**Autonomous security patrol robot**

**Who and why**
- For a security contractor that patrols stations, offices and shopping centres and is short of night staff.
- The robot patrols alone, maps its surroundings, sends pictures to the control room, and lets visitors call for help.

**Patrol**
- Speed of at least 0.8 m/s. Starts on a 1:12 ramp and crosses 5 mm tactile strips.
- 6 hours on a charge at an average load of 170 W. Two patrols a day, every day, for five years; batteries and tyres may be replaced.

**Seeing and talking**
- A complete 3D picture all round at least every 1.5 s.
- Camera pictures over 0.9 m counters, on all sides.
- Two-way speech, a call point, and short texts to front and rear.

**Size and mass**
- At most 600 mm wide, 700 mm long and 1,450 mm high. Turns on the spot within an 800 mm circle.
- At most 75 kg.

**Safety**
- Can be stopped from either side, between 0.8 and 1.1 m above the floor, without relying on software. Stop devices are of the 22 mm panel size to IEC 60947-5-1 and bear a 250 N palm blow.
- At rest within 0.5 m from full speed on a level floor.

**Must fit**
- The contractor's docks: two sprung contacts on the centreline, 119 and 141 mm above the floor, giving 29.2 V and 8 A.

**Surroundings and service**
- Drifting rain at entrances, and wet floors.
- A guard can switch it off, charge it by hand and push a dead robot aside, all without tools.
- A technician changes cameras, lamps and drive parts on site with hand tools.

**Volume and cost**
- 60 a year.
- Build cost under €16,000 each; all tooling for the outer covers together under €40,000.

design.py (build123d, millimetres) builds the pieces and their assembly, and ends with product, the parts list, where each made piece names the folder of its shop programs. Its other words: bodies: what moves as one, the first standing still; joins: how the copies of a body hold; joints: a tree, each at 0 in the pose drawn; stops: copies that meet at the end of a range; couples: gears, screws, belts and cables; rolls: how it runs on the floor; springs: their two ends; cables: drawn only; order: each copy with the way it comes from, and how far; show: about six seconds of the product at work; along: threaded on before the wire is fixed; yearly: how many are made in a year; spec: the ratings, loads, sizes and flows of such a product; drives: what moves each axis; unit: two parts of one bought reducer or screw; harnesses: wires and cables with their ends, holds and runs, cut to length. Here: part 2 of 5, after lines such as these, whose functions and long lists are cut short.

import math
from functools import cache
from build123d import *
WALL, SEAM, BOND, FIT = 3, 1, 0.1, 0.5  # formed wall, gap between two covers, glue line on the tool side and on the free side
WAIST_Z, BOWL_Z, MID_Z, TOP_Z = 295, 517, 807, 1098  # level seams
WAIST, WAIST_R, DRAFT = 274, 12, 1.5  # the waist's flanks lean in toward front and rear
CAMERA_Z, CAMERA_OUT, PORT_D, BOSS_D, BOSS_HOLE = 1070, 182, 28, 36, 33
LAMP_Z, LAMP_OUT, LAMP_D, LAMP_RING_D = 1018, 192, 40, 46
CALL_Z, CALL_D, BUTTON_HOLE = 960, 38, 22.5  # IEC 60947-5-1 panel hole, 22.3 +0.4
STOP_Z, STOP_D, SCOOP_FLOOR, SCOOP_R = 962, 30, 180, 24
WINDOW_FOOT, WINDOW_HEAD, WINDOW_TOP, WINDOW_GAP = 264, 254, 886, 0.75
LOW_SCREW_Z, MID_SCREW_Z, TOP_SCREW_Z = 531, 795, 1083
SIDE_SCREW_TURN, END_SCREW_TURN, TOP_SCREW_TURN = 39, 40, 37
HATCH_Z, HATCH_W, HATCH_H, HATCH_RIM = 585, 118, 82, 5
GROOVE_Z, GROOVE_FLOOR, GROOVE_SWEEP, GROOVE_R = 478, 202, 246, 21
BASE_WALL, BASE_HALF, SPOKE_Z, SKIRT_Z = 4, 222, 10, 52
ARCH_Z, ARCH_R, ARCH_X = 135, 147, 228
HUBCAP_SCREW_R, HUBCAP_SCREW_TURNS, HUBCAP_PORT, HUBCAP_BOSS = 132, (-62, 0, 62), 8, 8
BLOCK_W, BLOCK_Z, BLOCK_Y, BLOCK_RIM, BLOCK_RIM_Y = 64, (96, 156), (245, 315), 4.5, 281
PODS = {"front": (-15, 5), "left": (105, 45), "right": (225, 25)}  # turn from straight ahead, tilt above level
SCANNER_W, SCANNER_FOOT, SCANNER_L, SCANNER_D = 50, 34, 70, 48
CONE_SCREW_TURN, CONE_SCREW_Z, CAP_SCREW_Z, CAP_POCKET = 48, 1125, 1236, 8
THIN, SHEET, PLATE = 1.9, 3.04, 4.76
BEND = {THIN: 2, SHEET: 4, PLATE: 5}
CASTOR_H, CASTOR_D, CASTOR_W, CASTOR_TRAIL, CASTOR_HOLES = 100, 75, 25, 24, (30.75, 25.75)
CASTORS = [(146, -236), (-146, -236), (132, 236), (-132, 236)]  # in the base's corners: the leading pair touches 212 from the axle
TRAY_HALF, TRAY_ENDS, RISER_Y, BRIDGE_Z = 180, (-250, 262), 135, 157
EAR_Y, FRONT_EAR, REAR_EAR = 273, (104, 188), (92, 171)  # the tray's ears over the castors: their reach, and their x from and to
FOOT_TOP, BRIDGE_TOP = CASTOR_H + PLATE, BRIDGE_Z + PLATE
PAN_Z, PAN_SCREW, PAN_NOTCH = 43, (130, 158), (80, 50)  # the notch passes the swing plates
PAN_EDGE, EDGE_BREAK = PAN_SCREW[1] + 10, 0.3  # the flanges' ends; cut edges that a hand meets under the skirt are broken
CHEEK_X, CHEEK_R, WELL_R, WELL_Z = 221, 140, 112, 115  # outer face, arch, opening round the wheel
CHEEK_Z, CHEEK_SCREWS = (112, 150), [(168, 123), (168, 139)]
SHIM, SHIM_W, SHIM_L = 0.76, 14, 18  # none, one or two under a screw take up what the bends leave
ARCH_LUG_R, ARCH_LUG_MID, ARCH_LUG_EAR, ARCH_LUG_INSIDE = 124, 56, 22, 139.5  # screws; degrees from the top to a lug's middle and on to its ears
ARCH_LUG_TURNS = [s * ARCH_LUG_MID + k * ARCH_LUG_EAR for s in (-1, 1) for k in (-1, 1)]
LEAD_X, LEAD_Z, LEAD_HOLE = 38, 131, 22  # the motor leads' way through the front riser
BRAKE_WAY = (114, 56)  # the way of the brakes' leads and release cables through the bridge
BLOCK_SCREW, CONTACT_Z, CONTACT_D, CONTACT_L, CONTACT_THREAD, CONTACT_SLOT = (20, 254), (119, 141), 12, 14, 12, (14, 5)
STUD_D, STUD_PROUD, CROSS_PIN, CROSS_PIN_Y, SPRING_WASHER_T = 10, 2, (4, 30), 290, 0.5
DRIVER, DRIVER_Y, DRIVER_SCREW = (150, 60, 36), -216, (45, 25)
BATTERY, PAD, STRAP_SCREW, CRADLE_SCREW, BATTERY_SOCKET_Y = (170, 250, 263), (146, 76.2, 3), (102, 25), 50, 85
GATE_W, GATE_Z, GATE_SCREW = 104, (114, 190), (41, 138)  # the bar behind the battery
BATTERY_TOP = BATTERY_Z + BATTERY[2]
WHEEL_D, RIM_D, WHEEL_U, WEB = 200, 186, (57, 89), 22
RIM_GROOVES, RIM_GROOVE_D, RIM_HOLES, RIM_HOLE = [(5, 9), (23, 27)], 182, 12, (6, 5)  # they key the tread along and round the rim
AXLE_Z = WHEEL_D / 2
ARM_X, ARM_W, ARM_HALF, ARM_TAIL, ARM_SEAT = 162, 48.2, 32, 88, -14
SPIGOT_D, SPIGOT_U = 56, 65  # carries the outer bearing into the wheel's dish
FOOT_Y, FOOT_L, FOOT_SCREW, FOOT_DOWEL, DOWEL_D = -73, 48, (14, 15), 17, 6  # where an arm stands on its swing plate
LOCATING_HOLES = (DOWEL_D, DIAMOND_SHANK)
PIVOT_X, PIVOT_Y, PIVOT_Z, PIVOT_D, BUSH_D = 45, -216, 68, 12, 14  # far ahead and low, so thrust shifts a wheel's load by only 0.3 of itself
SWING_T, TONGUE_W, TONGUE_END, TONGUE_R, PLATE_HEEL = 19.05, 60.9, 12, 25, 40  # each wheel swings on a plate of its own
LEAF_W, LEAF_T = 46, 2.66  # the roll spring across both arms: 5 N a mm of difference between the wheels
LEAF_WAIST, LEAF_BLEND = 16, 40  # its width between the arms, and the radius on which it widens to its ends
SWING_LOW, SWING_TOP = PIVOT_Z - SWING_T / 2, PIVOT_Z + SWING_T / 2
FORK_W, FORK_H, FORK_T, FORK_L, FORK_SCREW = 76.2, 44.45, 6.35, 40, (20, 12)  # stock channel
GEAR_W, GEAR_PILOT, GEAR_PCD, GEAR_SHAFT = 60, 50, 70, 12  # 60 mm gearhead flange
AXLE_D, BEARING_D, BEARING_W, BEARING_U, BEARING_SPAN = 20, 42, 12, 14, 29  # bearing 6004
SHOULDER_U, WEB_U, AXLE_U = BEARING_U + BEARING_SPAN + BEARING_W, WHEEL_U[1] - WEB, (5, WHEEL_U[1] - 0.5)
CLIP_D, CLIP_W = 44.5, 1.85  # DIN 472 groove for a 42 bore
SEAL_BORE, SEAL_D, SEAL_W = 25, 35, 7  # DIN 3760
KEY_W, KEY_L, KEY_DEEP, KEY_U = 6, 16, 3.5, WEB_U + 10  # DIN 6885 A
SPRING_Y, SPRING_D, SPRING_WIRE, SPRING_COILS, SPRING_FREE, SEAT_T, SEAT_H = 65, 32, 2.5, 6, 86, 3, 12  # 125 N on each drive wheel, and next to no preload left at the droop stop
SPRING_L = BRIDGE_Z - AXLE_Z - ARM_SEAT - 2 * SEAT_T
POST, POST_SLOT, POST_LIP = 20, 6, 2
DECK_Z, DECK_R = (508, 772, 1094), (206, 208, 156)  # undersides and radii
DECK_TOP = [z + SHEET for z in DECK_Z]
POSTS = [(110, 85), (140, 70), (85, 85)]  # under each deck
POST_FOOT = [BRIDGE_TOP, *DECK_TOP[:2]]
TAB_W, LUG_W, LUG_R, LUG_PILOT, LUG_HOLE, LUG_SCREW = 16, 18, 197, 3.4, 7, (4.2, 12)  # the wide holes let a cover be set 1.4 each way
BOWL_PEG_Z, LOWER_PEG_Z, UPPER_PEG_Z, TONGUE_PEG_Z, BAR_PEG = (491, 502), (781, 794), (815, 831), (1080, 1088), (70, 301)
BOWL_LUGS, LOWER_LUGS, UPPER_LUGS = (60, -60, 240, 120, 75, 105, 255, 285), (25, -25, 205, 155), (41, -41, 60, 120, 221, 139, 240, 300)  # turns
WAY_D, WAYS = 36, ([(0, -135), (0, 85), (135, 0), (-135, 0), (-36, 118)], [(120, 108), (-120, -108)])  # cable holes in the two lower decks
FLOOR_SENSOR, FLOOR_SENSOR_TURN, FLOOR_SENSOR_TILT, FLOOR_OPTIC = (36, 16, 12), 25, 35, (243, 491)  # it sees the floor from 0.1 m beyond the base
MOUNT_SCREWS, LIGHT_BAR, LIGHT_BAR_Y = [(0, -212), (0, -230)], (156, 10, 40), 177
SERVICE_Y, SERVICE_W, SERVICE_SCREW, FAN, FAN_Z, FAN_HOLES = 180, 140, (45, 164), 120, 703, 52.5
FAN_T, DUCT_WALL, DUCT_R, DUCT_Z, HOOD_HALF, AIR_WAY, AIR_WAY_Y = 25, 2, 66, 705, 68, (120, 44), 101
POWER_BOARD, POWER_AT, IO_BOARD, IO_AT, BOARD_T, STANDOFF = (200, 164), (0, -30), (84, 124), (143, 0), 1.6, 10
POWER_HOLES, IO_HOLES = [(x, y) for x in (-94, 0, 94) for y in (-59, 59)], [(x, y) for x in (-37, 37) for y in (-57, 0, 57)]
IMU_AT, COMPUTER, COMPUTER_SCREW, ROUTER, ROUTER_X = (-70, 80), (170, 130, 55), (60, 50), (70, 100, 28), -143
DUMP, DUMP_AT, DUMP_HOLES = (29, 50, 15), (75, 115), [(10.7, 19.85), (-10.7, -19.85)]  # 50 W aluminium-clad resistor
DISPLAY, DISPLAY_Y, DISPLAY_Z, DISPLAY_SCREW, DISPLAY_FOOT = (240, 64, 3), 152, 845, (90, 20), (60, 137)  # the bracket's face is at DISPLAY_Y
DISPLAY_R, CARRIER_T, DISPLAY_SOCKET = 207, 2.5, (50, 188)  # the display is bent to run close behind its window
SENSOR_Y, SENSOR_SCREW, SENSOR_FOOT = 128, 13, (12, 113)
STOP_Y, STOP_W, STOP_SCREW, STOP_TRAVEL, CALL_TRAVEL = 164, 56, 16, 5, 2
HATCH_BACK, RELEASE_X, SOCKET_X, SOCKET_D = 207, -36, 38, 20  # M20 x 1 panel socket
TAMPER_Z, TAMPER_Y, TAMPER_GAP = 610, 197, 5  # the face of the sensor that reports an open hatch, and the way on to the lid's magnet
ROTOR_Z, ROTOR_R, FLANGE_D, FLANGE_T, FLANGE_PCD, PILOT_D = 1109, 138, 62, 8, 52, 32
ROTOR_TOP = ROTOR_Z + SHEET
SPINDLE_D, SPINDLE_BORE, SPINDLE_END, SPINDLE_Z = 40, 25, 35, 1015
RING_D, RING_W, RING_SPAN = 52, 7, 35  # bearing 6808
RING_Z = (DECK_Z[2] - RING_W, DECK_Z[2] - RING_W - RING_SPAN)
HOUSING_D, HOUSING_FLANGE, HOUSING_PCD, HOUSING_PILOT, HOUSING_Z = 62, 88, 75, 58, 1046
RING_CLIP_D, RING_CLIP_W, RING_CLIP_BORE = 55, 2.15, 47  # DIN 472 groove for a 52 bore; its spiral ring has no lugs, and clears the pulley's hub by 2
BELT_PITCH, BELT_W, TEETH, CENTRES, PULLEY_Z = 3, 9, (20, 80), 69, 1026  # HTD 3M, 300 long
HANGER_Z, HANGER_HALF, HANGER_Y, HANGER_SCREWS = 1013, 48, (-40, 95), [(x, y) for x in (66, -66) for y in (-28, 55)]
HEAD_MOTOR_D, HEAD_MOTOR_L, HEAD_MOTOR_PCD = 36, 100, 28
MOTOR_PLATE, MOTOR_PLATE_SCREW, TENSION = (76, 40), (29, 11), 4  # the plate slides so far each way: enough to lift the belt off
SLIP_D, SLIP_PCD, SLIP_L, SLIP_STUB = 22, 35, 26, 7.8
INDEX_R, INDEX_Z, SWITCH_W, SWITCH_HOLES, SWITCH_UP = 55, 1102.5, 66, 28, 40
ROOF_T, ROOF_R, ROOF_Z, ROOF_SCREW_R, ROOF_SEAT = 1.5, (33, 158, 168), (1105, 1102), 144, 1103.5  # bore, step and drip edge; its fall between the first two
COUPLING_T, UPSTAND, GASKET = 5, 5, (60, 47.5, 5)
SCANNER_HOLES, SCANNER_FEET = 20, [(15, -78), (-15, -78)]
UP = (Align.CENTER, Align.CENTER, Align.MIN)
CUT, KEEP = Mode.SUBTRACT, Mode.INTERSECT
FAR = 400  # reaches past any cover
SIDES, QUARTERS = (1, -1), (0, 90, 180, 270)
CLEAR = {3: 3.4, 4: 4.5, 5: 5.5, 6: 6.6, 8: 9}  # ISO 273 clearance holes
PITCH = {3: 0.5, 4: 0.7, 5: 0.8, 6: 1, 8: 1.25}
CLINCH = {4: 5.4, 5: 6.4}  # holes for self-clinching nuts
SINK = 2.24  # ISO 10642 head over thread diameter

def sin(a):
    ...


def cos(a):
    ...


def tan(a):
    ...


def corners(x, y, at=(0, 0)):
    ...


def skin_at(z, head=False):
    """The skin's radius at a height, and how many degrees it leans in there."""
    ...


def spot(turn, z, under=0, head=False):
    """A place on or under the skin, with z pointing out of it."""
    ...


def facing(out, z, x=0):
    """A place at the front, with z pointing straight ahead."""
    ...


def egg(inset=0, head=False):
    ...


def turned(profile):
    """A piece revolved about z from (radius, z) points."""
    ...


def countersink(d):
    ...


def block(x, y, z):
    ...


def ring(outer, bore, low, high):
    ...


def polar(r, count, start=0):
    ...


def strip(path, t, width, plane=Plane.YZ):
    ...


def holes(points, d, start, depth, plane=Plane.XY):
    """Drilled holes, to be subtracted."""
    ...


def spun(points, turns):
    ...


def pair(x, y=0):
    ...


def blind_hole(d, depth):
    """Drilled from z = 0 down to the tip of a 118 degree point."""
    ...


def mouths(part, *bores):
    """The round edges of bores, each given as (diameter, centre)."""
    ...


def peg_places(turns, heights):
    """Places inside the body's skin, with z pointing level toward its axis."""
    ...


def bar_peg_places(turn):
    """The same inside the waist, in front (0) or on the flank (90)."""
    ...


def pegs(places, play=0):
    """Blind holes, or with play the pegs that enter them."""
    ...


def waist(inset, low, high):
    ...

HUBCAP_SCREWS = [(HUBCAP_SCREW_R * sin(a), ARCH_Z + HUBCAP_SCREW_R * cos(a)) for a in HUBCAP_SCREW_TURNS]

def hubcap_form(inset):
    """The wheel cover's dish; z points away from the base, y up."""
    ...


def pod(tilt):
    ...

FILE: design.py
def make_panel_tongue():
    """Bonded in a top corner of the front or rear panel; it lies between the top deck's edge and the side panel."""
    with BuildPart() as tongue:
        add(block((-12, 12), (-FAR, -DECK_R[2] - FIT), (DECK_Z[2] - 18, DECK_Z[2] + 2.5)))
        add(egg(WALL + BOND), mode=KEEP)
        add(pegs(peg_places([0], TONGUE_PEG_Z), 2 * BOND))
    return tongue.part


def waist_bar(room, turn):
    """Bonded along the bowl's lower edge; its tongue lies behind the collar of the base."""
    with BuildPart() as bar:
        add([waist(WALL + BOND, WAIST_Z + SEAM, WAIST_Z + 20), waist(BASE_WALL + FIT, WAIST_Z - 10, WAIST_Z + SEAM)])
        add(room, mode=KEEP)
        add(pegs(bar_peg_places(turn), 2 * BOND))
    return bar.part


def make_end_waist_bar():
    return waist_bar(block((-75, 75), (-FAR, 8 - WAIST / 2), (0, FAR)), 0)


def make_side_waist_bar():
    """Its two pads bear on the lower posts."""
    x, y = POSTS[0]
    with BuildPart() as room:
        add(block((x + POST / 2 + FIT, FAR), (-y - 6, y + 6), (0, FAR)))
        add(block((0, WAIST / 2 - 9), (POST / 2 - y, y - POST / 2), (0, FAR)), mode=CUT)
    return waist_bar(room.part, 90)


def make_arch_lug():
    """A strip bonded all along a base cover's wheel arch, flush with its rim and with the seam at the top; two ears are screwed to the cheek."""
    half = ARCH_LUG_MID - 0.25
    with BuildPart() as part:
        with BuildSketch():
            Polygon((0, 0), (FAR * sin(half), FAR * cos(half)), (-FAR * sin(half), FAR * cos(half)), align=None)
            Circle(ARCH_LUG_INSIDE, mode=CUT)
            with Locations(*[Rot(0, 0, s * ARCH_LUG_EAR) * Pos(0, ARCH_LUG_R) for s in SIDES]):
                Polygon((-7, -7), (7, -7), (18, ARCH_R - ARCH_LUG_R), (-18, ARCH_R - ARCH_LUG_R), align=None)
                Circle(CLEAR[5] / 2, mode=CUT)  # wide, to set the cover
            Circle(ARCH_R - BASE_WALL - BOND, mode=KEEP)
        extrude(amount=ARCH_X - CHEEK_X - 0.5)
    return part.part


def make_wheel_cover_boss():
    """While it is bonded, a stepped pin through the cover's port holds it in place."""
    with BuildPart() as part:
        add(block((-11, 11), (HUBCAP_SCREW_R - 8, ARCH_R), (CHEEK_X - ARCH_X, HUBCAP_BOSS)))
        Cylinder(ARCH_LUG_INSIDE - 1, FAR, mode=KEEP)
        add(hubcap_form(WALL + BOND), mode=KEEP)
        add(holes([(0, HUBCAP_SCREW_R)], CLEAR[4], -10, 20), mode=CUT)
    return part.part


# ---------------------------------------------------------------- Chassis
CASTOR_SCREWS = [p for at in CASTORS for p in corners(*CASTOR_HOLES, at)]
FORKS = pair(PIVOT_X, PIVOT_Y)
FORK_SCREWS, FORK_DOWELS = [p for at in FORKS for p in corners(*FORK_SCREW, at)], [(x + s * FORK_SCREW[0], y) for x, y in FORKS for s in SIDES]
RISER_SCREWS = [(s * x, z) for s in SIDES for x, z in CHEEK_SCREWS]


def make_tray():
    front, rear = TRAY_ENDS
    with BuildPart() as tray:
        add(strip([(-EAR_Y, CASTOR_H), (-RISER_Y, CASTOR_H), (-RISER_Y, BRIDGE_Z), (RISER_Y, BRIDGE_Z), (RISER_Y, CASTOR_H), (EAR_Y, CASTOR_H)], PLATE, 2 * FRONT_EAR[1]))
        with BuildSketch():
            inner, outer = FRONT_EAR
            half = [(inner - 16, front), (inner, -EAR_Y), (outer - 5, -EAR_Y), (outer, 5 - EAR_Y), (outer, -195), (TRAY_HALF, -170)]
            inner, outer = REAR_EAR
            half += [(TRAY_HALF, 230), (outer, EAR_Y), (inner, EAR_Y), (inner - 10, rear)]
            Polygon(*half, *[(-x, y) for x, y in half[::-1]], align=None)
        extrude(amount=FAR, mode=KEEP)
        for points, d in (
            (corners(*PAN_SCREW) + pair(ARM_X, SPRING_Y) + corners(*STRAP_SCREW), 5),
            (pair(ARM_X) + pair(CRADLE_SCREW), 4),
            (CASTOR_SCREWS + corners(*POSTS[0]), CLEAR[6]),
            (FORK_DOWELS, DOWEL_D),
            (pair(*BLOCK_SCREW), CLEAR[5]),
            (corners(*DRIVER_SCREW, (0, DRIVER_Y)), CLEAR[4]),
            (pair(*BRAKE_WAY), LEAD_HOLE),
        ):
            add(holes(points, d, 0, FAR), mode=CUT)
        add(holes(RISER_SCREWS, CLEAR[5], -FAR, 2 * FAR, Plane.XZ), mode=CUT)
        add(holes(pair(LEAD_X, LEAD_Z), LEAD_HOLE, 0, FAR, Plane.XZ), mode=CUT)
        add(holes(pair(*GATE_SCREW), 5, 0, -FAR, Plane.XZ), mode=CUT)
        with Locations(*[(x, y, FOOT_TOP) for x, y in FORK_SCREWS]):
            add(countersink(6), mode=CUT)
    return tray.part


def make_belly_pan():
    edge, under = PAN_EDGE, PAN_Z - THIN
    with BuildPart() as pan:
        add(strip([(-edge, CASTOR_H - THIN), (-RISER_Y, CASTOR_H - THIN), (-RISER_Y, under), (RISER_Y, under), (RISER_Y, CASTOR_H - THIN), (edge, CASTOR_H - THIN)], THIN, 2 * TRAY_HALF))
        add([holes(corners(*PAN_SCREW), CLEAR[5], 0, FAR), holes(pair(ARM_X), CLINCH[4], 0, FAR)], mode=CUT)
        add(block((-PAN_NOTCH[0], PAN_NOTCH[0]), (-FAR, 0), (PAN_NOTCH[1], FAR)), mode=CUT)
    return pan.part


def on_arch(r, turns):
    return [(r * sin(a), ARCH_Z + r * cos(a)) for a in turns]


def make_cheek():
    """The arch behind a wheel cover, which carries it and both base covers."""
    low, high = CHEEK_Z
    half, inner = RISER_Y - SHIM, CHEEK_SCREWS[0][0] - 12
    flat = half - SHEET - BEND[SHEET]
    with BuildPart() as cheek:
        add(strip([(inner, -half), (CHEEK_X, -half), (CHEEK_X, half), (inner, half)], SHEET, high - low, Plane.XY.offset((low + high) / 2)))
        with BuildSketch(Plane.YZ.offset(CHEEK_X)):
            with Locations((0, ARCH_Z)):
                Circle(CHEEK_R)
            with Locations((0, low)):
                Rectangle(2 * flat, FAR, align=(Align.CENTER, Align.MIN), mode=KEEP)
        extrude(amount=-SHEET)
        add(holes([(0, WELL_Z)], 2 * WELL_R, CHEEK_X, -SHEET, Plane.YZ), mode=CUT)
        add(holes(HUBCAP_SCREWS + on_arch(ARCH_LUG_R, ARCH_LUG_TURNS), CLINCH[4], CHEEK_X, -SHEET, Plane.YZ), mode=CUT)
        add(holes(CHEEK_SCREWS, CLINCH[5], -FAR, 2 * FAR, Plane.XZ), mode=CUT)
    return cheek.part


def make_shim():
    """A horseshoe that slides in along -x round a started screw."""
    with BuildPart() as shim:
        with BuildSketch():
            with Locations((SHIM_L / 2 - 6, 0)):
                RectangleRounded(SHIM_L, SHIM_W, 1.5)
            with Locations((-SHIM_L / 2, 0)):
                SlotCenterToCenter(SHIM_L, CLEAR[5], mode=CUT)
        extrude(amount=SHIM)
    return shim.part


def make_battery_cradle():
    """Open to the rear, where the battery slides out from under its strap."""
    end = BATTERY[1] / 2 + 0.5 + THIN
    with BuildPart() as cradle:
        add(strip([(-end, 30), (-end, 0), (end, 0)], THIN, PAD[0] + 4))
        add(holes(pair(CRADLE_SCREW), CLEAR[4], 0, THIN), mode=CUT)
    return cradle.part


def make_battery_gate():
    low, high = GATE_Z
    with BuildPart() as gate:
        add(strip([(BATTERY[1] / 2 + 1, high), (RISER_Y + PLATE, high), (RISER_Y + PLATE, low)], SHEET, GATE_W))
        add(holes(pair(*GATE_SCREW), CLEAR[5], 0, -FAR, Plane.XZ), mode=CUT)
    return gate.part


STRAP = (BATTERY[0] / 2 + 1, STRAP_SCREW[0] + 10, BATTERY_TOP + PAD[2] - 1 - BRIDGE_TOP)  # leg, edge, top; it squeezes the pad


def make_battery_strap():
    leg, edge, top = STRAP
    with BuildPart() as strap:
        add(strip([(-edge, 0), (-leg, 0), (-leg, top), (leg, top), (leg, 0), (edge, 0)], THIN, PAD[1], Plane.XZ))
        add(holes(corners(*STRAP_SCREW), CLEAR[5], 0, THIN), mode=CUT)
    return strap.part


def make_battery_pad():
    with BuildPart() as pad:
        Box(*PAD, align=UP)
    return pad.part


def block_outline():
    with BuildSketch() as outline:
        with Locations((0, sum(BLOCK_Y) / 2)):
            Rectangle(BLOCK_W, BLOCK_Y[1] - BLOCK_Y[0])
        fillet(outline.vertices().group_by(Axis.Y)[-1], 22)
    return outline.sketch


CONTACT_Y, STUD_Y = BLOCK_Y[1] - 2 - CONTACT_L, BLOCK_Y[0] - STUD_PROUD  # under a contact's head; its inner end


def make_charging_block():
    high, deep = CONTACT_SLOT
    with BuildPart() as part:
        with BuildSketch(Plane.XY.offset(BLOCK_Z[0])):
            add(block_outline())
        extrude(amount=BLOCK_Z[1] - BLOCK_Z[0])
        add(block((-BLOCK_W, BLOCK_W), (0, TRAY_ENDS[1] + 1), (0, FOOT_TOP)), mode=CUT)  # sits on the tray
        add([block((-BLOCK_W, BLOCK_W), (BLOCK_Y[1] - deep, FAR), (z - high / 2, z + high / 2)) for z in CONTACT_Z], mode=CUT)
        add(holes([(0, z) for z in CONTACT_Z], CONTACT_D + 0.1, -CONTACT_Y, -CONTACT_L, Plane.XZ), mode=CUT)
        add(holes([(0, z) for z in CONTACT_Z], STUD_D, 0, -FAR, Plane.XZ), mode=CUT)
        add(holes([(CROSS_PIN_Y, z) for z in CONTACT_Z], CROSS_PIN[0], -BLOCK_W, 2 * BLOCK_W, Plane.YZ), mode=CUT)
        add([holes(pair(*BLOCK_SCREW), 5, FOOT_TOP, 14), holes(pair(*BLOCK_SCREW), 5 - PITCH[5], FOOT_TOP, 17)], mode=CUT)
    return part.part


STUD_R, STUD_L, CONTACT_END = STUD_D / 2 - 0.05, CONTACT_Y - STUD_Y, CONTACT_Y + CONTACT_L - STUD_Y
CONTACT = [
    (2.5, 0), (STUD_R - 0.3, 0), (STUD_R, 0.3), (STUD_R, STUD_L), (CONTACT_D / 2, STUD_L), (CONTACT_D / 2, CONTACT_END - 1), (CONTACT_D / 2 - 1, CONTACT_END), (0, CONTACT_END),
    (0, CONTACT_THREAD + 3), (2.1, CONTACT_THREAD + 1.7), (2.1, CONTACT_THREAD), (2.5, CONTACT_THREAD),
]


def make_charging_contact():
    """One brass stud from the dock's finger to the cable lug, which is screwed to its end; a cross pin holds it in the block."""
    with BuildPart() as stud:
        add(turned(CONTACT))
        add(holes([(0, CROSS_PIN_Y - STUD_Y)], CROSS_PIN[0], -STUD_D, 2 * STUD_D, Plane.YZ), mode=CUT)
    return stud.part


# ---------------------------------------------------------------- Wheel drives
GEAR_SCREWS, PILOT_DEEP, LEAD_IN = polar(GEAR_PCD / 2, 4, 45), 3.5, 0.5
FORK_PIN, FORK_HOLES, FORK_REAMED = CASTOR_H - PIVOT_Z, spun(corners(*FORK_SCREW), [90]), spun(pair(FORK_SCREW[0]), [-90])


def make_pivot_fork():
    """A length of channel; x runs along it, and z from its back toward the pin."""
    with BuildPart() as fork:
        Box(FORK_L, FORK_W, FORK_H, align=UP)
        with Locations((0, 0, FORK_T)):
            Box(FORK_L, FORK_W - 2 * FORK_T, FORK_H, align=UP, mode=CUT)
        chamfer(fork.edges().filter_by(Axis.X).group_by(Axis.Z)[-1].sort_by(Axis.Y)[1:3], 2 * LEAD_IN)
        add(holes([(0, FORK_PIN)], PIVOT_D, -FORK_W, 2 * FORK_W, Plane.XZ), mode=CUT)
        chamfer(mouths(fork, *[(PIVOT_D, (0, s * FORK_W / 2, FORK_PIN)) for s in SIDES]), LEAD_IN)
        add([holes(FORK_HOLES, CLEAR[6], 0, FORK_T), *[holes([at], d, 0, FORK_T) for at, d in zip(FORK_REAMED, LOCATING_HOLES)]], mode=CUT)
    return fork.part


ARM_SCREWS = [p for s in SIDES for p in corners(*FOOT_SCREW, (s * ARM_X, FOOT_Y))]
ARM_DOWELS = [(s * ARM_X, FOOT_Y + k * FOOT_DOWEL) for s in SIDES for k in SIDES]


def make_swing_plate():
    """An L: the cross limb carries the left arm, and the tongue reaches past the front castor to the pivot. Turned over, it serves on the right."""
    tip, front, rear, end = PIVOT_Y - TONGUE_END, FOOT_Y - FOOT_L / 2, FOOT_Y + FOOT_L / 2, ARM_X + ARM_W / 2
    inner, outer = PIVOT_X - TONGUE_W / 2, PIVOT_X + TONGUE_W / 2
    shape = [  # x, y, corner radius
        (inner, tip, 2), (outer, tip, 2), (outer, front, TONGUE_R), (end, front, 3), (end, rear, 3), (inner + PLATE_HEEL, rear, TONGUE_R), (inner, rear - PLATE_HEEL, TONGUE_R),
    ]
    with BuildPart() as plate:
        with BuildSketch(Plane.XY.offset(SWING_LOW)) as outline:
            Polygon(*[(x, y) for x, y, _ in shape], align=None)
            for x, y, r in shape:
                fillet(outline.vertices().sort_by_distance((x, y, 0))[0], r)
        extrude(amount=SWING_T)
        add([holes(ARM_SCREWS[:4], 6, SWING_LOW, SWING_T), *[holes([at], d, SWING_LOW, SWING_T) for at, d in zip(ARM_DOWELS, LOCATING_HOLES)]], mode=CUT)
        add(holes([(PIVOT_Y, PIVOT_Z)], BUSH_D, inner, TONGUE_W, Plane.YZ), mode=CUT)  # H7
        chamfer(mouths(plate, *[(BUSH_D, (x, PIVOT_Y, PIVOT_Z)) for x in (inner, outer)]), LEAD_IN)
    return plate.part


def make_roll_spring():
    """A leaf under the screws of both arms. It rides along when they swing together, and bends to an S when the body leans.
    It lies above the pivots, so its ends then also part fore and aft: the waist lets it bend on edge."""
    run_out = math.sqrt(LEAF_BLEND**2 - (LEAF_BLEND - (LEAF_W - LEAF_WAIST) / 2) ** 2)
    with BuildPart() as leaf:
        with BuildSketch():
            with Locations((0, FOOT_Y)):
                RectangleRounded(2 * ARM_X + ARM_W, LEAF_W, 3)
            with Locations(*[(0, FOOT_Y + s * (LEAF_WAIST / 2 + LEAF_BLEND)) for s in SIDES]):
                SlotCenterToCenter(2 * (ARM_X - run_out) - ARM_W, 2 * LEAF_BLEND, mode=CUT)
            with Locations(*ARM_SCREWS):
                Circle(CLEAR[6] / 2, mode=CUT)
        extrude(amount=LEAF_T)
    return leaf.part


PIN_R, PIN_GROOVE, PIN_L = PIVOT_D / 2 - 0.02, (9, FORK_W + 0.7, FORK_W + 1.85), 81  # DIN 6799 groove: diameter, from, to
PIN = [(0, -2), (7.9, -2), (8, -1.9), (8, 0), (PIN_R, 0), (PIN_R, PIN_L - 1), (PIN_R - 1, PIN_L), (0, PIN_L)]


def make_pivot_pin():
    with BuildPart() as pin:
        add(turned(PIN))
        add(ring(2 * PIVOT_D, *PIN_GROOVE), mode=CUT)
    return pin.part


def arm_outline(side):
    """Seen from the wheel: the foot on the swing plate, the bearing boss and the tail that carries the spring."""
    h, toe, sole = ARM_HALF, FOOT_Y - FOOT_L / 2, SWING_TOP - AXLE_Z
    shape = [  # x, y, corner radius
        (toe, sole, 1), (-h - 10, sole, 9), (-h, -h, 6), (h, -h, 30), (ARM_TAIL, ARM_SEAT - 12, 3), (ARM_TAIL, ARM_SEAT, 3), (h, ARM_SEAT, 9), (h, h, 6), (-h, h, 6), (-h - 10, 0, 9), (toe, 0, 3),
    ]
    with BuildSketch() as outline:
        Polygon(*[(side * x, y) for x, y, _ in shape][::side], align=None)
        for x, y, r in shape:
            fillet(outline.vertices().sort_by_distance((side * x, y, 0))[0], r)
    return outline.sketch


def foot_holes(side):
    """The screws and the dowels of an arm's foot, on its XZ plane."""
    return corners(*FOOT_SCREW[::-1], (side * FOOT_Y, ARM_W / 2)), [(side * FOOT_Y + k * FOOT_DOWEL, ARM_W / 2) for k in SIDES]

def drive_arm(side):
    screws, dowels = foot_holes(side)
    with BuildPart() as arm:
        with BuildSketch():
            add(arm_outline(side))
        extrude(amount=ARM_W)
        Cylinder(SPIGOT_D / 2, SPIGOT_U, align=UP)
        for d, depth in ((GEAR_PILOT, PILOT_DEEP), (BEARING_D, SHOULDER_U), (SEAL_D, SPIGOT_U)):  # H7 seats
            Cylinder(d / 2, depth, align=UP, mode=CUT)
        chamfer(mouths(arm, (GEAR_PILOT, (0, 0, 0)), (BEARING_D, (0, 0, PILOT_DEEP)), (SEAL_D, (0, 0, SPIGOT_U))), LEAD_IN)
        add(ring(CLIP_D, 0, BEARING_U - CLIP_W, BEARING_U), mode=CUT)
        add(holes(GEAR_SCREWS, CLEAR[5], 0, ARM_W), mode=CUT)
        for points, d in (([(side * SPRING_Y, ARM_W / 2)], 5), (screws, CLEAR[6]), (dowels, DOWEL_D)):
            add(holes(points, d, 0, ARM_HALF, Plane.XZ), mode=CUT)
    return arm.part


def make_left_arm():
    return drive_arm(1)


def make_right_arm():
    return drive_arm(-1)


AXLE_R, AXLE_BORE_U, AXLE_KEYWAY, AXLE_THREAD = AXLE_D / 2 + 0.005, 29, (4, 7.8, 22), 17  # 20 k6; the gearhead key's way: width, reach, end
AXLE = [(0, AXLE_U[0]), (12.5, AXLE_U[0]), (13, AXLE_U[0] + 0.5), (13, BEARING_U), (AXLE_R, BEARING_U), (AXLE_R, SHOULDER_U), (AXLE_R - 0.025, SHOULDER_U + 1), (AXLE_R - 0.025, AXLE_U[1] - 1), (AXLE_R - 1, AXLE_U[1]), (0, AXLE_U[1])]


def key_body(high):
    with BuildPart() as key:
        with BuildSketch(Plane.YZ.offset(AXLE_D / 2 - KEY_DEEP)):
            with Locations((0, KEY_U)):
                SlotOverall(KEY_L, KEY_W, rotation=90)
        extrude(amount=high)
    return key.part


def make_axle():
    wide, reach, end = AXLE_KEYWAY
    with BuildPart() as axle:
        add(turned(AXLE))
        add([ring(GEAR_SHAFT, 0, 0, AXLE_BORE_U), ring(8, 0, AXLE_U[1] - AXLE_THREAD, AXLE_U[1]), ring(6.8, 0, AXLE_U[1] - AXLE_THREAD - 4, AXLE_U[1])], mode=CUT)
        add([block((0, reach), (-wide / 2, wide / 2), (0, end)), key_body(KEY_W)], mode=CUT)
    return axle.part


def tube_profile(outer, bore, length, edge=0.5):
    return [(bore / 2, 0), (outer / 2 - edge, 0), (outer / 2, edge), (outer / 2, length - edge), (outer / 2 - edge, length), (bore / 2, length)]


SLEEVE, AXLE_SPACER = (tube_profile(SEAL_BORE, AXLE_D + 0.05, length) for length in (WEB_U - SHOULDER_U, BEARING_SPAN - BEARING_W))


def make_seal_sleeve():
    return turned(SLEEVE)


def make_axle_spacer():
    return turned(AXLE_SPACER)


def make_hub_washer():
    return ring(30, CLEAR[8], 0, PLATE)


WHEEL_W, DISH, HUB_KEYWAY = WHEEL_U[1] - WHEEL_U[0], WEB_U - WHEEL_U[0], 12.8
HUB = [(AXLE_D / 2 + 0.5, DISH), (RIM_D / 2 - 12, DISH), (RIM_D / 2 - 6, 0), (RIM_D / 2, 0), (RIM_D / 2, WHEEL_W), (AXLE_D / 2, WHEEL_W), (AXLE_D / 2, DISH + 0.5)]
RIM_KEYS = [Rot(0, 0, 360 * (k + 0.5) / RIM_HOLES) * facing(RIM_D / 2, WHEEL_W / 2) for k in range(RIM_HOLES)]


def tread_keys():
    return [ring(RIM_D + 2, RIM_GROOVE_D, *groove) for groove in RIM_GROOVES] + [blind_hole(*RIM_HOLE).moved(at) for at in RIM_KEYS]


def make_wheel_hub():
    with BuildPart() as hub:
        add(turned(HUB))
        add(block((0, HUB_KEYWAY), (-KEY_W / 2, KEY_W / 2), (0, WHEEL_W)), mode=CUT)
        add(tread_keys(), mode=CUT)
    return hub.part


def make_tread():
    with BuildPart() as tread:
        add(ring(WHEEL_D, RIM_D, 0, WHEEL_W))
        fillet(tread.edges().filter_by(GeomType.CIRCLE).group_by(SortBy.RADIUS)[-1], 5)
        add(tread_keys())
    return tread.part


SEAT_R = SPRING_D / 2 - SPRING_WIRE - 0.4
SEAT = [(CLEAR[5] / 2, 0), (SPRING_D / 2 + 1, 0), (SPRING_D / 2 + 1, SEAT_T), (SEAT_R, SEAT_T), (SEAT_R, SEAT_T + 3), (SEAT_R - 2, SEAT_H), (CLEAR[5] / 2, SEAT_H)]


def make_spring_seat():
    return turned(SEAT)


def make_spring():
    return ring(SPRING_D, SPRING_D - 2 * SPRING_WIRE, 0, SPRING_L)


# ---------------------------------------------------------------- Body frame
def post_outline():
    """A 20 x 20 profile with four 6 mm T-slots."""
    h, neck, lip = POST / 2, POST_SLOT / 2, POST / 2 - POST_LIP
    side = [(h, 1 - h), (h, -neck), (lip, -neck), (lip, -5), (6.4, -5), (4.6, -3), (4.6, 3), (6.4, 5), (lip, 5), (lip, neck), (h, neck), (h, h - 1)]
    return [(round(x * cos(a) - y * sin(a), 2), round(x * sin(a) + y * cos(a), 2)) for a in QUARTERS for x, y in side]


POST_L, POST_CORE, POST_THREAD = [top - foot for top, foot in zip(DECK_Z, POST_FOOT)], 5, 20


def post(tier):
    with BuildPart() as part:
        with BuildSketch():
            Polygon(*post_outline(), align=None)
            Circle(POST_CORE / 2, mode=CUT)
        extrude(amount=POST_L[tier])
        add([ring(6, 0, 0, POST_THREAD), ring(6, 0, POST_L[tier] - POST_THREAD, POST_L[tier])], mode=CUT)
    return part.part


def make_lower_post():
    return post(0)


def make_middle_post():
    return post(1)


def make_upper_post():
    return post(2)


def deck(z, radius, tabs, screw_z, drilled, head=False):
    """A round plate with tabs that are bent to lie against the skin; each takes a clinch nut."""
    seat, up = spot(0, screw_z, WALL + 0.3, head), screw_z > z
    lean, face = skin_at(screw_z, head)[1], z if up else z + SHEET
    knee, tip = seat.position.Y + (face - seat.position.Z) * tan(lean), (seat * Pos(0, 8 if up else -8, 0)).position
    path = [(tip.Y, tip.Z), (knee, face), (10 - radius, face)]
    with BuildPart() as tab:
        add(strip(path if up else path[::-1], SHEET, TAB_W))
        add(ring(CLINCH[4], 0, -2 * SHEET, SHEET).moved(seat), mode=CUT)
    with BuildPart() as plate:
        add(ring(2 * radius, 0, z, z + SHEET))
        with Locations(*[Rot(0, 0, a) for a in tabs]):
            add(tab.part)
        for points, d in drilled:
            add(holes(points, d, z, SHEET), mode=CUT)
    return plate.part


def shifted(points, at):
    return [(x + at[0], y + at[1]) for x, y in points]


ENDS, FLANKS = (0, 180), (90, 270)
SENSOR_MOUNTS = [Rot(0, 0, a) * Pos(0, GROOVE_SWEEP - GROOVE_FLOOR, 0) * Rot(0, 0, s * FLOOR_SENSOR_TURN) for a in ENDS for s in SIDES]
SENSOR_SEAT = facing(*FLOOR_OPTIC) * Rot(FLOOR_SENSOR_TILT, 0, 0) * Pos(0, 0, -FLOOR_SENSOR[2])
FLOOR_SENSOR_SCREWS = [tuple((p * Pos(*at)).position)[:2] for p in SENSOR_MOUNTS for at in MOUNT_SCREWS]
LIGHT_BAR_HOLES, IMU_HOLES, ROUTER_HOLES = pair(74), pair(15), [(0, 35), (0, -35)]
LIGHT_BAR_SCREWS = spun(shifted(LIGHT_BAR_HOLES, (0, -LIGHT_BAR_Y)), ENDS)
LOW_TABS = [a + s * END_SCREW_TURN for a in ENDS for s in SIDES] + [a + s * SIDE_SCREW_TURN for a in FLANKS for s in SIDES]
MID_TABS, TOP_TABS = LOW_TABS[4:], [a + s * TOP_SCREW_TURN for a in FLANKS for s in SIDES]
HOUSING_SCREWS, ROOF_SCREWS = polar(HOUSING_PCD / 2, 4, 45), polar(ROOF_SCREW_R, 4, 45)
EYE_SCREWS = spun(pair(SENSOR_FOOT[0], -SENSOR_FOOT[1]), QUARTERS)


def make_lower_deck():
    drilled = [
        (corners(*POSTS[0]) + corners(*POSTS[1]), CLEAR[6]),
        (spun([(0, -LUG_R)], BOWL_LUGS), LUG_HOLE),
        (pair(*SERVICE_SCREW), CLEAR[4]),
        (FLOOR_SENSOR_SCREWS + LIGHT_BAR_SCREWS + shifted(IMU_HOLES, IMU_AT), CLEAR[3]),
        (shifted(POWER_HOLES, POWER_AT) + shifted(DUMP_HOLES, DUMP_AT), 3),
        (WAYS[0], WAY_D),
    ]
    return deck(DECK_Z[0], DECK_R[0], LOW_TABS, LOW_SCREW_Z, drilled)


def make_middle_deck():
    drilled = [
        (corners(*POSTS[1]) + corners(*POSTS[2]), CLEAR[6]),
        (spun([(0, -LUG_R)], LOWER_LUGS + UPPER_LUGS), LUG_HOLE),
        (pair(*SERVICE_SCREW) + corners(*COMPUTER_SCREW) + shifted(ROUTER_HOLES, (ROUTER_X, 0)), CLEAR[4]),
        (corners(*DISPLAY_FOOT), CLINCH[4]),
        (shifted(IO_HOLES, IO_AT), 3),
        (WAYS[1], WAY_D),
    ]
    with BuildPart() as plate:
        add(deck(DECK_Z[1], DECK_R[1], MID_TABS, MID_SCREW_Z, drilled))
        with BuildSketch(Plane.XY.offset(DECK_Z[1])):  # air rises in front of the computer, runs along its fins and goes down behind it
            with Locations((0, AIR_WAY_Y), (0, -AIR_WAY_Y)):
                RectangleRounded(*AIR_WAY, 10)
        extrude(amount=SHEET, mode=CUT)
    return plate.part


def make_top_deck():
    drilled = [
        (corners(*POSTS[2]), CLEAR[6]),
        (HOUSING_SCREWS, CLEAR[5]),
        (ROOF_SCREWS + HANGER_SCREWS + EYE_SCREWS, CLINCH[4]),
        ([(0, -INDEX_R)], CLEAR[6]),
        ([(0, 0)], HOUSING_PILOT + 0.3),
    ]
    return deck(DECK_Z[2], DECK_R[2], TOP_TABS, TOP_SCREW_Z, drilled)


def make_labyrinth_ring():
    """The roof under the head: an upstand round the spindle, a fall to a step inside the head's skirt, and a drip edge over the panels."""
    (bore, step, drip), (high, low), eaves = ROOF_R, ROOF_Z, TOP_Z + 0.3
    foot = DECK_R[2] - 2
    with BuildPart() as roof:
        add(turned([
            (bore, high - ROOF_T), (foot - ROOF_T, low - ROOF_T), (foot - ROOF_T, DECK_TOP[2]), (foot, DECK_TOP[2]), (foot, eaves), (drip, eaves),
            (drip, eaves + 1), (step, eaves + ROOF_T), (step, low), (bore + ROOF_T, high), (bore + ROOF_T, ROTOR_Z - 1), (bore, ROTOR_Z - 1),
        ]))
        add(holes(ROOF_SCREWS, 10, DECK_TOP[2], ROOF_SEAT - DECK_TOP[2]))
        add(holes(ROOF_SCREWS, CLEAR[4], DECK_TOP[2], 10), mode=CUT)
    return roof.part


def make_floor_sensor_mount():
    """A wedge under the lower deck that aims its sensor down through the slot in the bowl."""
    half, seat = FLOOR_SENSOR[0] / 2, Plane(SENSOR_SEAT)
    with BuildPart() as wedge:
        add(block((-half, half), (-FLOOR_OPTIC[0] + 5, MOUNT_SCREWS[0][1] + 5), (FLOOR_OPTIC[1] + 1, DECK_Z[0])))
        split(bisect_by=seat, keep=Keep.BOTTOM)
        add([holes(pair(SENSOR_SCREW), CLEAR[3], 0, -WALL, seat), holes(pair(SENSOR_SCREW), 6.5, -WALL, -30, seat)], mode=CUT)
        add(holes(MOUNT_SCREWS, 4, DECK_Z[0], -6.5), mode=CUT)  # for heat-set inserts M3
    return wedge.part


FAN_SCREWS = corners(FAN_HOLES, FAN_HOLES, (0, FAN_Z))


def make_fan_duct():
    """Leads all that the fan blows from the service panel to the grille."""
    start = -SERVICE_Y - THIN
    with BuildPart() as duct:
        with BuildSketch(Plane.XZ.offset(start)):
            with Locations((0, FAN_Z)):
                RectangleRounded(FAN, FAN, 6)
        extrude(amount=-DUCT_WALL)
        add(holes([(0, DUCT_Z)], 2 * DUCT_R, start, -FAR, Plane.XZ))
        add([holes([(0, DUCT_Z)], 2 * (DUCT_R - DUCT_WALL), start, -FAR, Plane.XZ), holes(FAN_SCREWS, CLEAR[4], start, -DUCT_WALL, Plane.XZ)], mode=CUT)
        add(egg(WALL + SEAM), mode=KEEP)
    return duct.part


def make_fan_hood():
    """Shuts the fan's inlet off from its own bay, so that it draws through the deck from the computer."""
    back, front, low, high = SERVICE_Y - FAN_T, AIR_WAY_Y - AIR_WAY[1] / 2 - DUCT_WALL, FAN_Z - FAN / 2 - DUCT_WALL, DECK_Z[1] - FIT
    with BuildPart() as hood:
        with BuildSketch(Plane.YZ):
            Polygon((back, low), (back, high), (front, high), (front, FAN_Z), (back - 30, low), align=None)
        extrude(amount=HOOD_HALF, both=True)
        offset(amount=-DUCT_WALL, openings=hood.faces().sort_by(Axis.Z)[-1])
        add(holes(FAN_SCREWS, 11, -back, 9, Plane.XZ))
        add([holes(FAN_SCREWS, 5, -back, 9, Plane.XZ), holes([(0, FAN_Z)], FAN - 4, -back, DUCT_WALL, Plane.XZ)], mode=CUT)  # for heat-set inserts M4; the inlet
    return hood.part


SWITCH_SCREW, GUARD_PITCH, GUARD_SLOT = 18, 10, 7


def make_service_panel():
    low, high, face, edge = DECK_TOP[0], DECK_Z[1] - SHIM, SERVICE_Y + THIN, SERVICE_SCREW[1] - 8
    with BuildPart() as panel:
        add(strip([(edge, low), (face, low), (face, high), (edge, high)], THIN, SERVICE_W))
        add(holes(pair(*SERVICE_SCREW), CLINCH[4], low, FAR), mode=CUT)
        for points, d in ((corners(FAN_HOLES, FAN_HOLES, (0, FAN_Z)) + pair(SWITCH_SCREW, HATCH_Z), CLEAR[4]), ([(0, HATCH_Z)], 26), ([(RELEASE_X, HATCH_Z)], CLEAR[8]), ([(SOCKET_X, HATCH_Z)], SOCKET_D + 0.2), ([(SOCKET_X, TAMPER_Z)], CLEAR[6])):
            add(holes(points, d, 0, -FAR, Plane.XZ), mode=CUT)
        with BuildSketch(Plane.XZ):  # the fan's finger guard
            for z in range(-5 * GUARD_PITCH, 6 * GUARD_PITCH, GUARD_PITCH):
                with Locations((0, FAN_Z + z)):
                    SlotOverall(2 * round(math.sqrt((FAN / 2 - 3) ** 2 - z**2)), GUARD_SLOT)
        extrude(amount=-FAR, mode=CUT)
    return panel.part


def make_display_bracket():
    with BuildPart() as bracket:
        add(strip([(-DISPLAY_Y, DISPLAY_Z + 28), (-DISPLAY_Y, DECK_TOP[1]), (9 - DISPLAY_FOOT[1], DECK_TOP[1])], THIN, 2 * DISPLAY_SCREW[0] + 16))
        add(holes(pair(DISPLAY_FOOT[0], -DISPLAY_FOOT[1]), CLEAR[4], DECK_TOP[1], THIN), mode=CUT)
        with BuildSketch(Plane.XZ):
            with Locations((0, DISPLAY_Z)):
                RectangleRounded(150, 36, 6)
                with Locations(*corners(*DISPLAY_SCREW)):
                    Circle(CLEAR[3] / 2)
        extrude(amount=FAR, mode=CUT)
    return bracket.part


def display_band(outer, t, margin=0):
    """A strip of the upright cylinder round which the display is bent."""
    half, high = math.degrees((DISPLAY[0] / 2 + margin) / DISPLAY_R), DISPLAY[1] + 2 * margin
    with BuildPart() as band:
        with BuildSketch(Plane.YZ.rotated((0, 0, -half))):
            with Locations((t / 2 - outer, DISPLAY_Z)):
                Rectangle(t, high)
        revolve(axis=Axis.Z, revolution_arc=2 * half)
    return band.part


def make_display_carrier():
    """A curved wall, onto which the flexible display is stuck, on four legs that are screwed to the bracket."""
    face, legs = DISPLAY_R - DISPLAY[2] - BOND, corners(*DISPLAY_SCREW, (0, DISPLAY_Z))
    with BuildPart() as carrier:
        with BuildSketch(Plane.XZ.offset(DISPLAY_Y)):
            with Locations(*legs):
                Circle(4.5)
            with Locations(*pair(DISPLAY_SCREW[0], DISPLAY_Z)):
                Rectangle(CARRIER_T, 2 * DISPLAY_SCREW[1])
        extrude(amount=face - DISPLAY_Y)
        add(ring(2 * face - CARRIER_T, 0, MID_Z, WINDOW_TOP), mode=KEEP)
        add(display_band(face, CARRIER_T, 1))
        add(holes(legs, 4, DISPLAY_Y, 6.5, Plane.XZ), mode=CUT)  # for heat-set inserts M3
        with Locations(facing(DISPLAY_SOCKET[1], DISPLAY_Z, DISPLAY_SOCKET[0])):
            Box(18, 14, 40, mode=CUT)
    return carrier.part


def make_sensor_bracket():
    with BuildPart() as bracket:
        add(strip([(8 - SENSOR_FOOT[1], DECK_Z[2]), (-SENSOR_Y, DECK_Z[2]), (-SENSOR_Y, LAMP_Z - 16)], THIN, 42))
        add(holes(pair(SENSOR_FOOT[0], -SENSOR_FOOT[1]), CLEAR[4], DECK_Z[2], -THIN), mode=CUT)
        for z in (CAMERA_Z, LAMP_Z):
            add([holes([(0, z)], 15, 0, FAR, Plane.XZ), holes(pair(SENSOR_SCREW, z), CLEAR[3], 0, FAR, Plane.XZ)], mode=CUT)
    return bracket.part


def make_stop_bracket():
    """A hat section on the outer faces of two posts, so that a blow on the button bears on them."""
    (x, y), half = POSTS[2], POST / 2
    edge, leg, face = x + half, x - 18, -y - half - SHEET
    with BuildPart() as bracket:
        add(strip([(-edge, face), (-leg, face), (-leg, -STOP_Y), (leg, -STOP_Y), (leg, face), (edge, face)], SHEET, STOP_W, Plane.XY.offset(STOP_Z)))
        add([holes([(0, STOP_Z)], BUTTON_HOLE, 0, FAR, Plane.XZ), holes(corners(x, STOP_SCREW, (0, STOP_Z)), CLEAR[5], 0, FAR, Plane.XZ)], mode=CUT)
    return bracket.part


# ---------------------------------------------------------------- Head drive and rotor
HOUSING = [
    (RING_D / 2 + 0.5, HOUSING_Z), (HOUSING_D / 2 - 0.5, HOUSING_Z), (HOUSING_D / 2, HOUSING_Z + 0.5), (HOUSING_D / 2, DECK_Z[2] - 10), (HOUSING_FLANGE / 2, DECK_Z[2] - 10),
    (HOUSING_FLANGE / 2, DECK_Z[2]), (HOUSING_PILOT / 2, DECK_Z[2]), (HOUSING_PILOT / 2, DECK_Z[2] + 2.5), (HOUSING_PILOT / 2 - 0.5, DECK_Z[2] + 3),
    (RING_D / 2 - 1.8, DECK_Z[2] + 3), (RING_D / 2 - 1.8, DECK_Z[2]), (RING_D / 2, DECK_Z[2]), (RING_D / 2, HOUSING_Z + 0.5),
]
STEP_Z = RING_Z[1] + 0.5  # inside the lower bearing, so that the locknut clamps pulley, inner rings and sleeve
SPINDLE_R, SPINDLE_RELIEF = SPINDLE_D / 2 + 0.005, (SPINDLE_END - 2.3, PULLEY_Z + 0.5, PULLEY_Z + 4.5)  # 40 k6; the M35 x 1.5 thread's relief
SLIDE_R = SPINDLE_D / 2 - 0.01  # 40 g6: the upper bearing passes over it, and the lower one slides on
SPINDLE = [
    (SPINDLE_BORE / 2, SPINDLE_Z), (SPINDLE_END / 2 - 1.2, SPINDLE_Z), (SPINDLE_END / 2, SPINDLE_Z + 1.2), (SPINDLE_END / 2, STEP_Z), (SLIDE_R - 0.5, STEP_Z), (SLIDE_R, STEP_Z + 1),
    (SLIDE_R, RING_Z[0] - 2), (SPINDLE_R, RING_Z[0] - 1), (SPINDLE_R, DECK_Z[2]), (SPINDLE_D / 2 + 1.8, DECK_Z[2]), (SPINDLE_D / 2 + 1.8, ROTOR_Z - FLANGE_T), (FLANGE_D / 2, ROTOR_Z - FLANGE_T), (FLANGE_D / 2, ROTOR_Z),
    (PILOT_D / 2, ROTOR_Z), (PILOT_D / 2, ROTOR_TOP + UPSTAND - 0.5), (PILOT_D / 2 - 0.5, ROTOR_TOP + UPSTAND), (SPINDLE_BORE / 2, ROTOR_TOP + UPSTAND),
]
FLANGE_SCREWS, MOTOR_SCREWS, SLIP_SCREWS = polar(FLANGE_PCD / 2, 6), polar(HEAD_MOTOR_PCD / 2, 4, 45), polar(SLIP_PCD / 2, 3, 90)
TENSION_SCREWS = corners(*MOTOR_PLATE_SCREW, (0, CENTRES))
WAVE_T = 1  # the wave washer pushes the two outer rings apart; it is drawn flat at its fitted height
SPACER = tube_profile(RING_D - 0.1, RING_D - 3.6, RING_SPAN - RING_W - WAVE_T, 0.3)
SPINDLE_SLEEVE = tube_profile(SPINDLE_D + 3.8, SPINDLE_D + 0.1, RING_SPAN - RING_W, 0.3)  # goes on by hand, once the spindle stands in the upper bearing


def make_head_housing():
    with BuildPart() as housing:
        add(turned(HOUSING))
        add([ring(RING_CLIP_D, 0, RING_Z[1] - RING_CLIP_W, RING_Z[1]), holes(HOUSING_SCREWS, 5, DECK_Z[2], -10)], mode=CUT)
    return housing.part


def make_spindle():
    with BuildPart() as spindle:
        add(turned(SPINDLE))
        add([ring(SPINDLE_D, *SPINDLE_RELIEF), holes(FLANGE_SCREWS, 4, ROTOR_Z, -FLANGE_T)], mode=CUT)
    return spindle.part


def make_bearing_spacer():
    return turned(SPACER)


def make_spindle_sleeve():
    return turned(SPINDLE_SLEEVE)


def make_motor_hanger():
    """All its screws go in from below. Open slots let the motor, and then the hanger itself, slide out to the rear; the belt then drops over the slip ring."""
    wall, edge, top = HANGER_HALF, HANGER_SCREWS[0][0] + 8, DECK_Z[2]
    with BuildPart() as hanger:
        add(strip([(edge, top), (wall, top), (wall, HANGER_Z), (-wall, HANGER_Z), (-wall, top), (-edge, top)], SHEET, HANGER_Y[1] - HANGER_Y[0], Plane.XZ.offset(-sum(HANGER_Y) / 2)))
        add([holes(HANGER_SCREWS, CLEAR[4], top, -SHEET), holes(SLIP_SCREWS, 3, HANGER_Z, -SHEET)], mode=CUT)
        with BuildSketch(Plane.XY.offset(HANGER_Z)):
            with Locations((0, -CENTRES / 2)):
                SlotCenterToCenter(CENTRES, SLIP_D + FIT, rotation=90)
            with Locations((0, 1.5 * CENTRES - TENSION)):
                SlotCenterToCenter(CENTRES, HEAD_MOTOR_D + FIT, rotation=90)
            with Locations(*TENSION_SCREWS):
                SlotCenterToCenter(2 * TENSION, CLEAR[4], rotation=90)
        extrude(amount=-SHEET, mode=CUT)
    return hanger.part


def make_motor_plate():
    """Carries the head motor, and slides on the hanger's floor to tension the belt."""
    with BuildPart() as plate:
        with BuildSketch():
            RectangleRounded(*MOTOR_PLATE, 3)
        extrude(amount=SHEET)
        for points, d in (([(0, 0)], 16.2), (MOTOR_SCREWS, CLEAR[3]), (corners(*MOTOR_PLATE_SCREW), CLINCH[4])):
            add(holes(points, d, 0, SHEET), mode=CUT)
    return plate.part


def make_slip_ring_coupling():
    return ring(SPINDLE_BORE + 0.6, SLIP_STUB - 0.6, 0, COUPLING_T)


POD_TURNS = [turn for turn, _ in PODS.values()]
ROTOR_TABS = [a + s * CONE_SCREW_TURN for a in POD_TURNS for s in SIDES]


def make_rotor_plate():
    drilled = [([(0, 0)], PILOT_D + 0.3), (FLANGE_SCREWS, CLEAR[4]), (spun(SCANNER_FEET, POD_TURNS), CLINCH[4]), (corners(SWITCH_HOLES, SWITCH_HOLES), 3), ([(0, -INDEX_R)], 6.2), (spun([(0, 95)], POD_TURNS), 50)]
    return deck(ROTOR_Z, ROTOR_R, ROTOR_TABS, CONE_SCREW_Z, drilled, True)


def scanner_bracket(tilt):
    top, knee = ((pod(tilt) * Pos(0, y, 0)).position for y in (SCANNER_W / 2, -SCANNER_W / 2 - 10))
    with BuildPart() as bracket:
        add(strip([(top.Y, top.Z), (knee.Y, knee.Z), (-100, ROTOR_TOP), (SCANNER_FEET[0][1] + 12, ROTOR_TOP)], SHEET, SCANNER_W))
        add(holes(SCANNER_FEET, CLEAR[4], ROTOR_TOP, SHEET), mode=CUT)
        add([holes(pair(SCANNER_HOLES), CLEAR[3], 0, -SHEET, Plane(pod(tilt))), holes([(0, 8)], 16, 0, -SHEET, Plane(pod(tilt)))], mode=CUT)
    return bracket.part


def make_scanner_gasket():
    """Closed-cell foam, stretched over the scanner and squeezed between its foot and the collar."""
    return ring(*GASKET[:2], 0, GASKET[2])


def make_front_scanner_bracket():
    return scanner_bracket(PODS["front"][1])


def make_left_scanner_bracket():
    return scanner_bracket(PODS["left"][1])


def make_right_scanner_bracket():
    return scanner_bracket(PODS["right"][1])


# ---------------------------------------------------------------- Circuit boards
BOARD_HOLE = 3.2
CHARGE_PLUG, PLUG_PEG = (28, -10), (6.17, -6.03)  # pin 1 of the Mega-Fit header, and its two pegs
LINK_NETS = ["+24V_AUX", "+24V_HEAD", "+12V", "+12V", "STOP_A", "GND", "GND", "BUS_A", "BUS_B", "STOP_B"]
BOWL_SIGNALS = ("LIGHT", "FLOOR1", "FLOOR2", "SONAR1", "SONAR2")
BOWL_NETS = {end: [[f"+5V_{end}" + "_LIGHT" * (unit == "LIGHT"), "GND", f"{end}_{unit}"] for unit in BOWL_SIGNALS] for end in ("FRONT", "REAR")}
STOP_NETS = (["+12V_STOP", "LOOP_A", "+12V_STOP", "LOOP_B"], ["LOOP_A", "STOP_A", "LOOP_B", "STOP_B"])
PANEL_NETS, AUDIO_NETS = ["SPEAKER_L+", "SPEAKER_L-", "SPEAKER_R+", "SPEAKER_R-", "CALL", "GND"], ["LINE_L", "LINE_R", "LINE_RETURN"]
HEAD_MOTOR_NETS = ["+24V_HEAD", "GND", "HEAD_PWM", "+5V", "HEAD_A", "HEAD_B"]
DRIVER_NETS, BRAKE_NETS = ["BUS_A", "BUS_B", "STOP_A", "GND", "STOP_B"], ["BRAKE_FEED", "BRAKE_RETURN"]
DUMP_NETS, HATCH_NETS = ["+24V_DUMP", "DUMP"], ["+5V_REAR", "GND", "HATCH"]


def board(size, points):
    with BuildPart() as part:
        Box(*size, BOARD_T, align=UP)
        add(holes(points, BOARD_HOLE, 0, BOARD_T), mode=CUT)
    return part.part


def make_power_board():
    with BuildPart() as part:
        add(board(POWER_BOARD, POWER_HOLES))
        add(holes(shifted(pair(*PLUG_PEG), CHARGE_PLUG), 3, 0, BOARD_T), mode=CUT)
    return part.part


def make_interface_board():
    return board(IO_BOARD, IO_HOLES)


# ---------------------------------------------------------------- Bought parts
@cache
def screw(kind, d, length):
    r = d / 2
    if kind == "ISO4762":
        rim, top, key = {3: 2.75, 4: 3.5, 5: 4.25, 6: 5, 8: 6.5}[d], d, {3: 2.5, 4: 3, 5: 4, 6: 5, 8: 6}[d]
        head = [(r, 0), (rim, 0), (rim, top)]
    elif kind == "ISO10642":
        top, key = 0, {4: 2.5, 6: 4}[d]
        head = [(r, r - SINK * r), (SINK * r, 0)]
    elif kind == "ISO4026":
        top, key, head = 0, r, [(r, 0)]
    elif kind == "TAPPING":  # with its captive washer
        top, key, head = 4.5, 2.5, [(r, 0), (6, 0), (6, 1), (4, 1), (4, 3), (2.6, 4.5)]
    else:  # button head
        rim, top, key = (0.95 if d < 6 else 0.875) * d, 0.55 * d, 0.62 * d
        head = [(r, 0), (rim, 0), (rim, 0.08 * d), (0.85 * rim, 0.3 * d), (0.42 * d, top)]
    with BuildPart() as part:
        tip = [(0.2 * r, -length), (r, 0.8 * d - length)] if kind == "TAPPING" else [(0.8 * r, -length), (r, 0.2 * r - length)]
        add(turned([(0, -length), *tip, *head, (0, top)]))
        with BuildSketch(Plane.XY.offset(top)):
            RegularPolygon(key / 2, 6, major_radius=False)
        extrude(amount=-0.4 * d, mode=CUT)
    return part.part


def case(size, radius, tapped, d, depth, sockets=()):
    """A unit's housing that stands on z = 0, with tapped holes in that face and the mouths of its sockets as (centre, size)."""
    with BuildPart() as part:
        with BuildSketch():
            RectangleRounded(*size[:2], radius)
        extrude(amount=size[2])
        add(holes(tapped, d, 0, math.copysign(depth, size[2])), mode=CUT)
        for at, mouth in sockets:
            with Locations(at):
                Box(*mouth, mode=CUT)
    return part.part
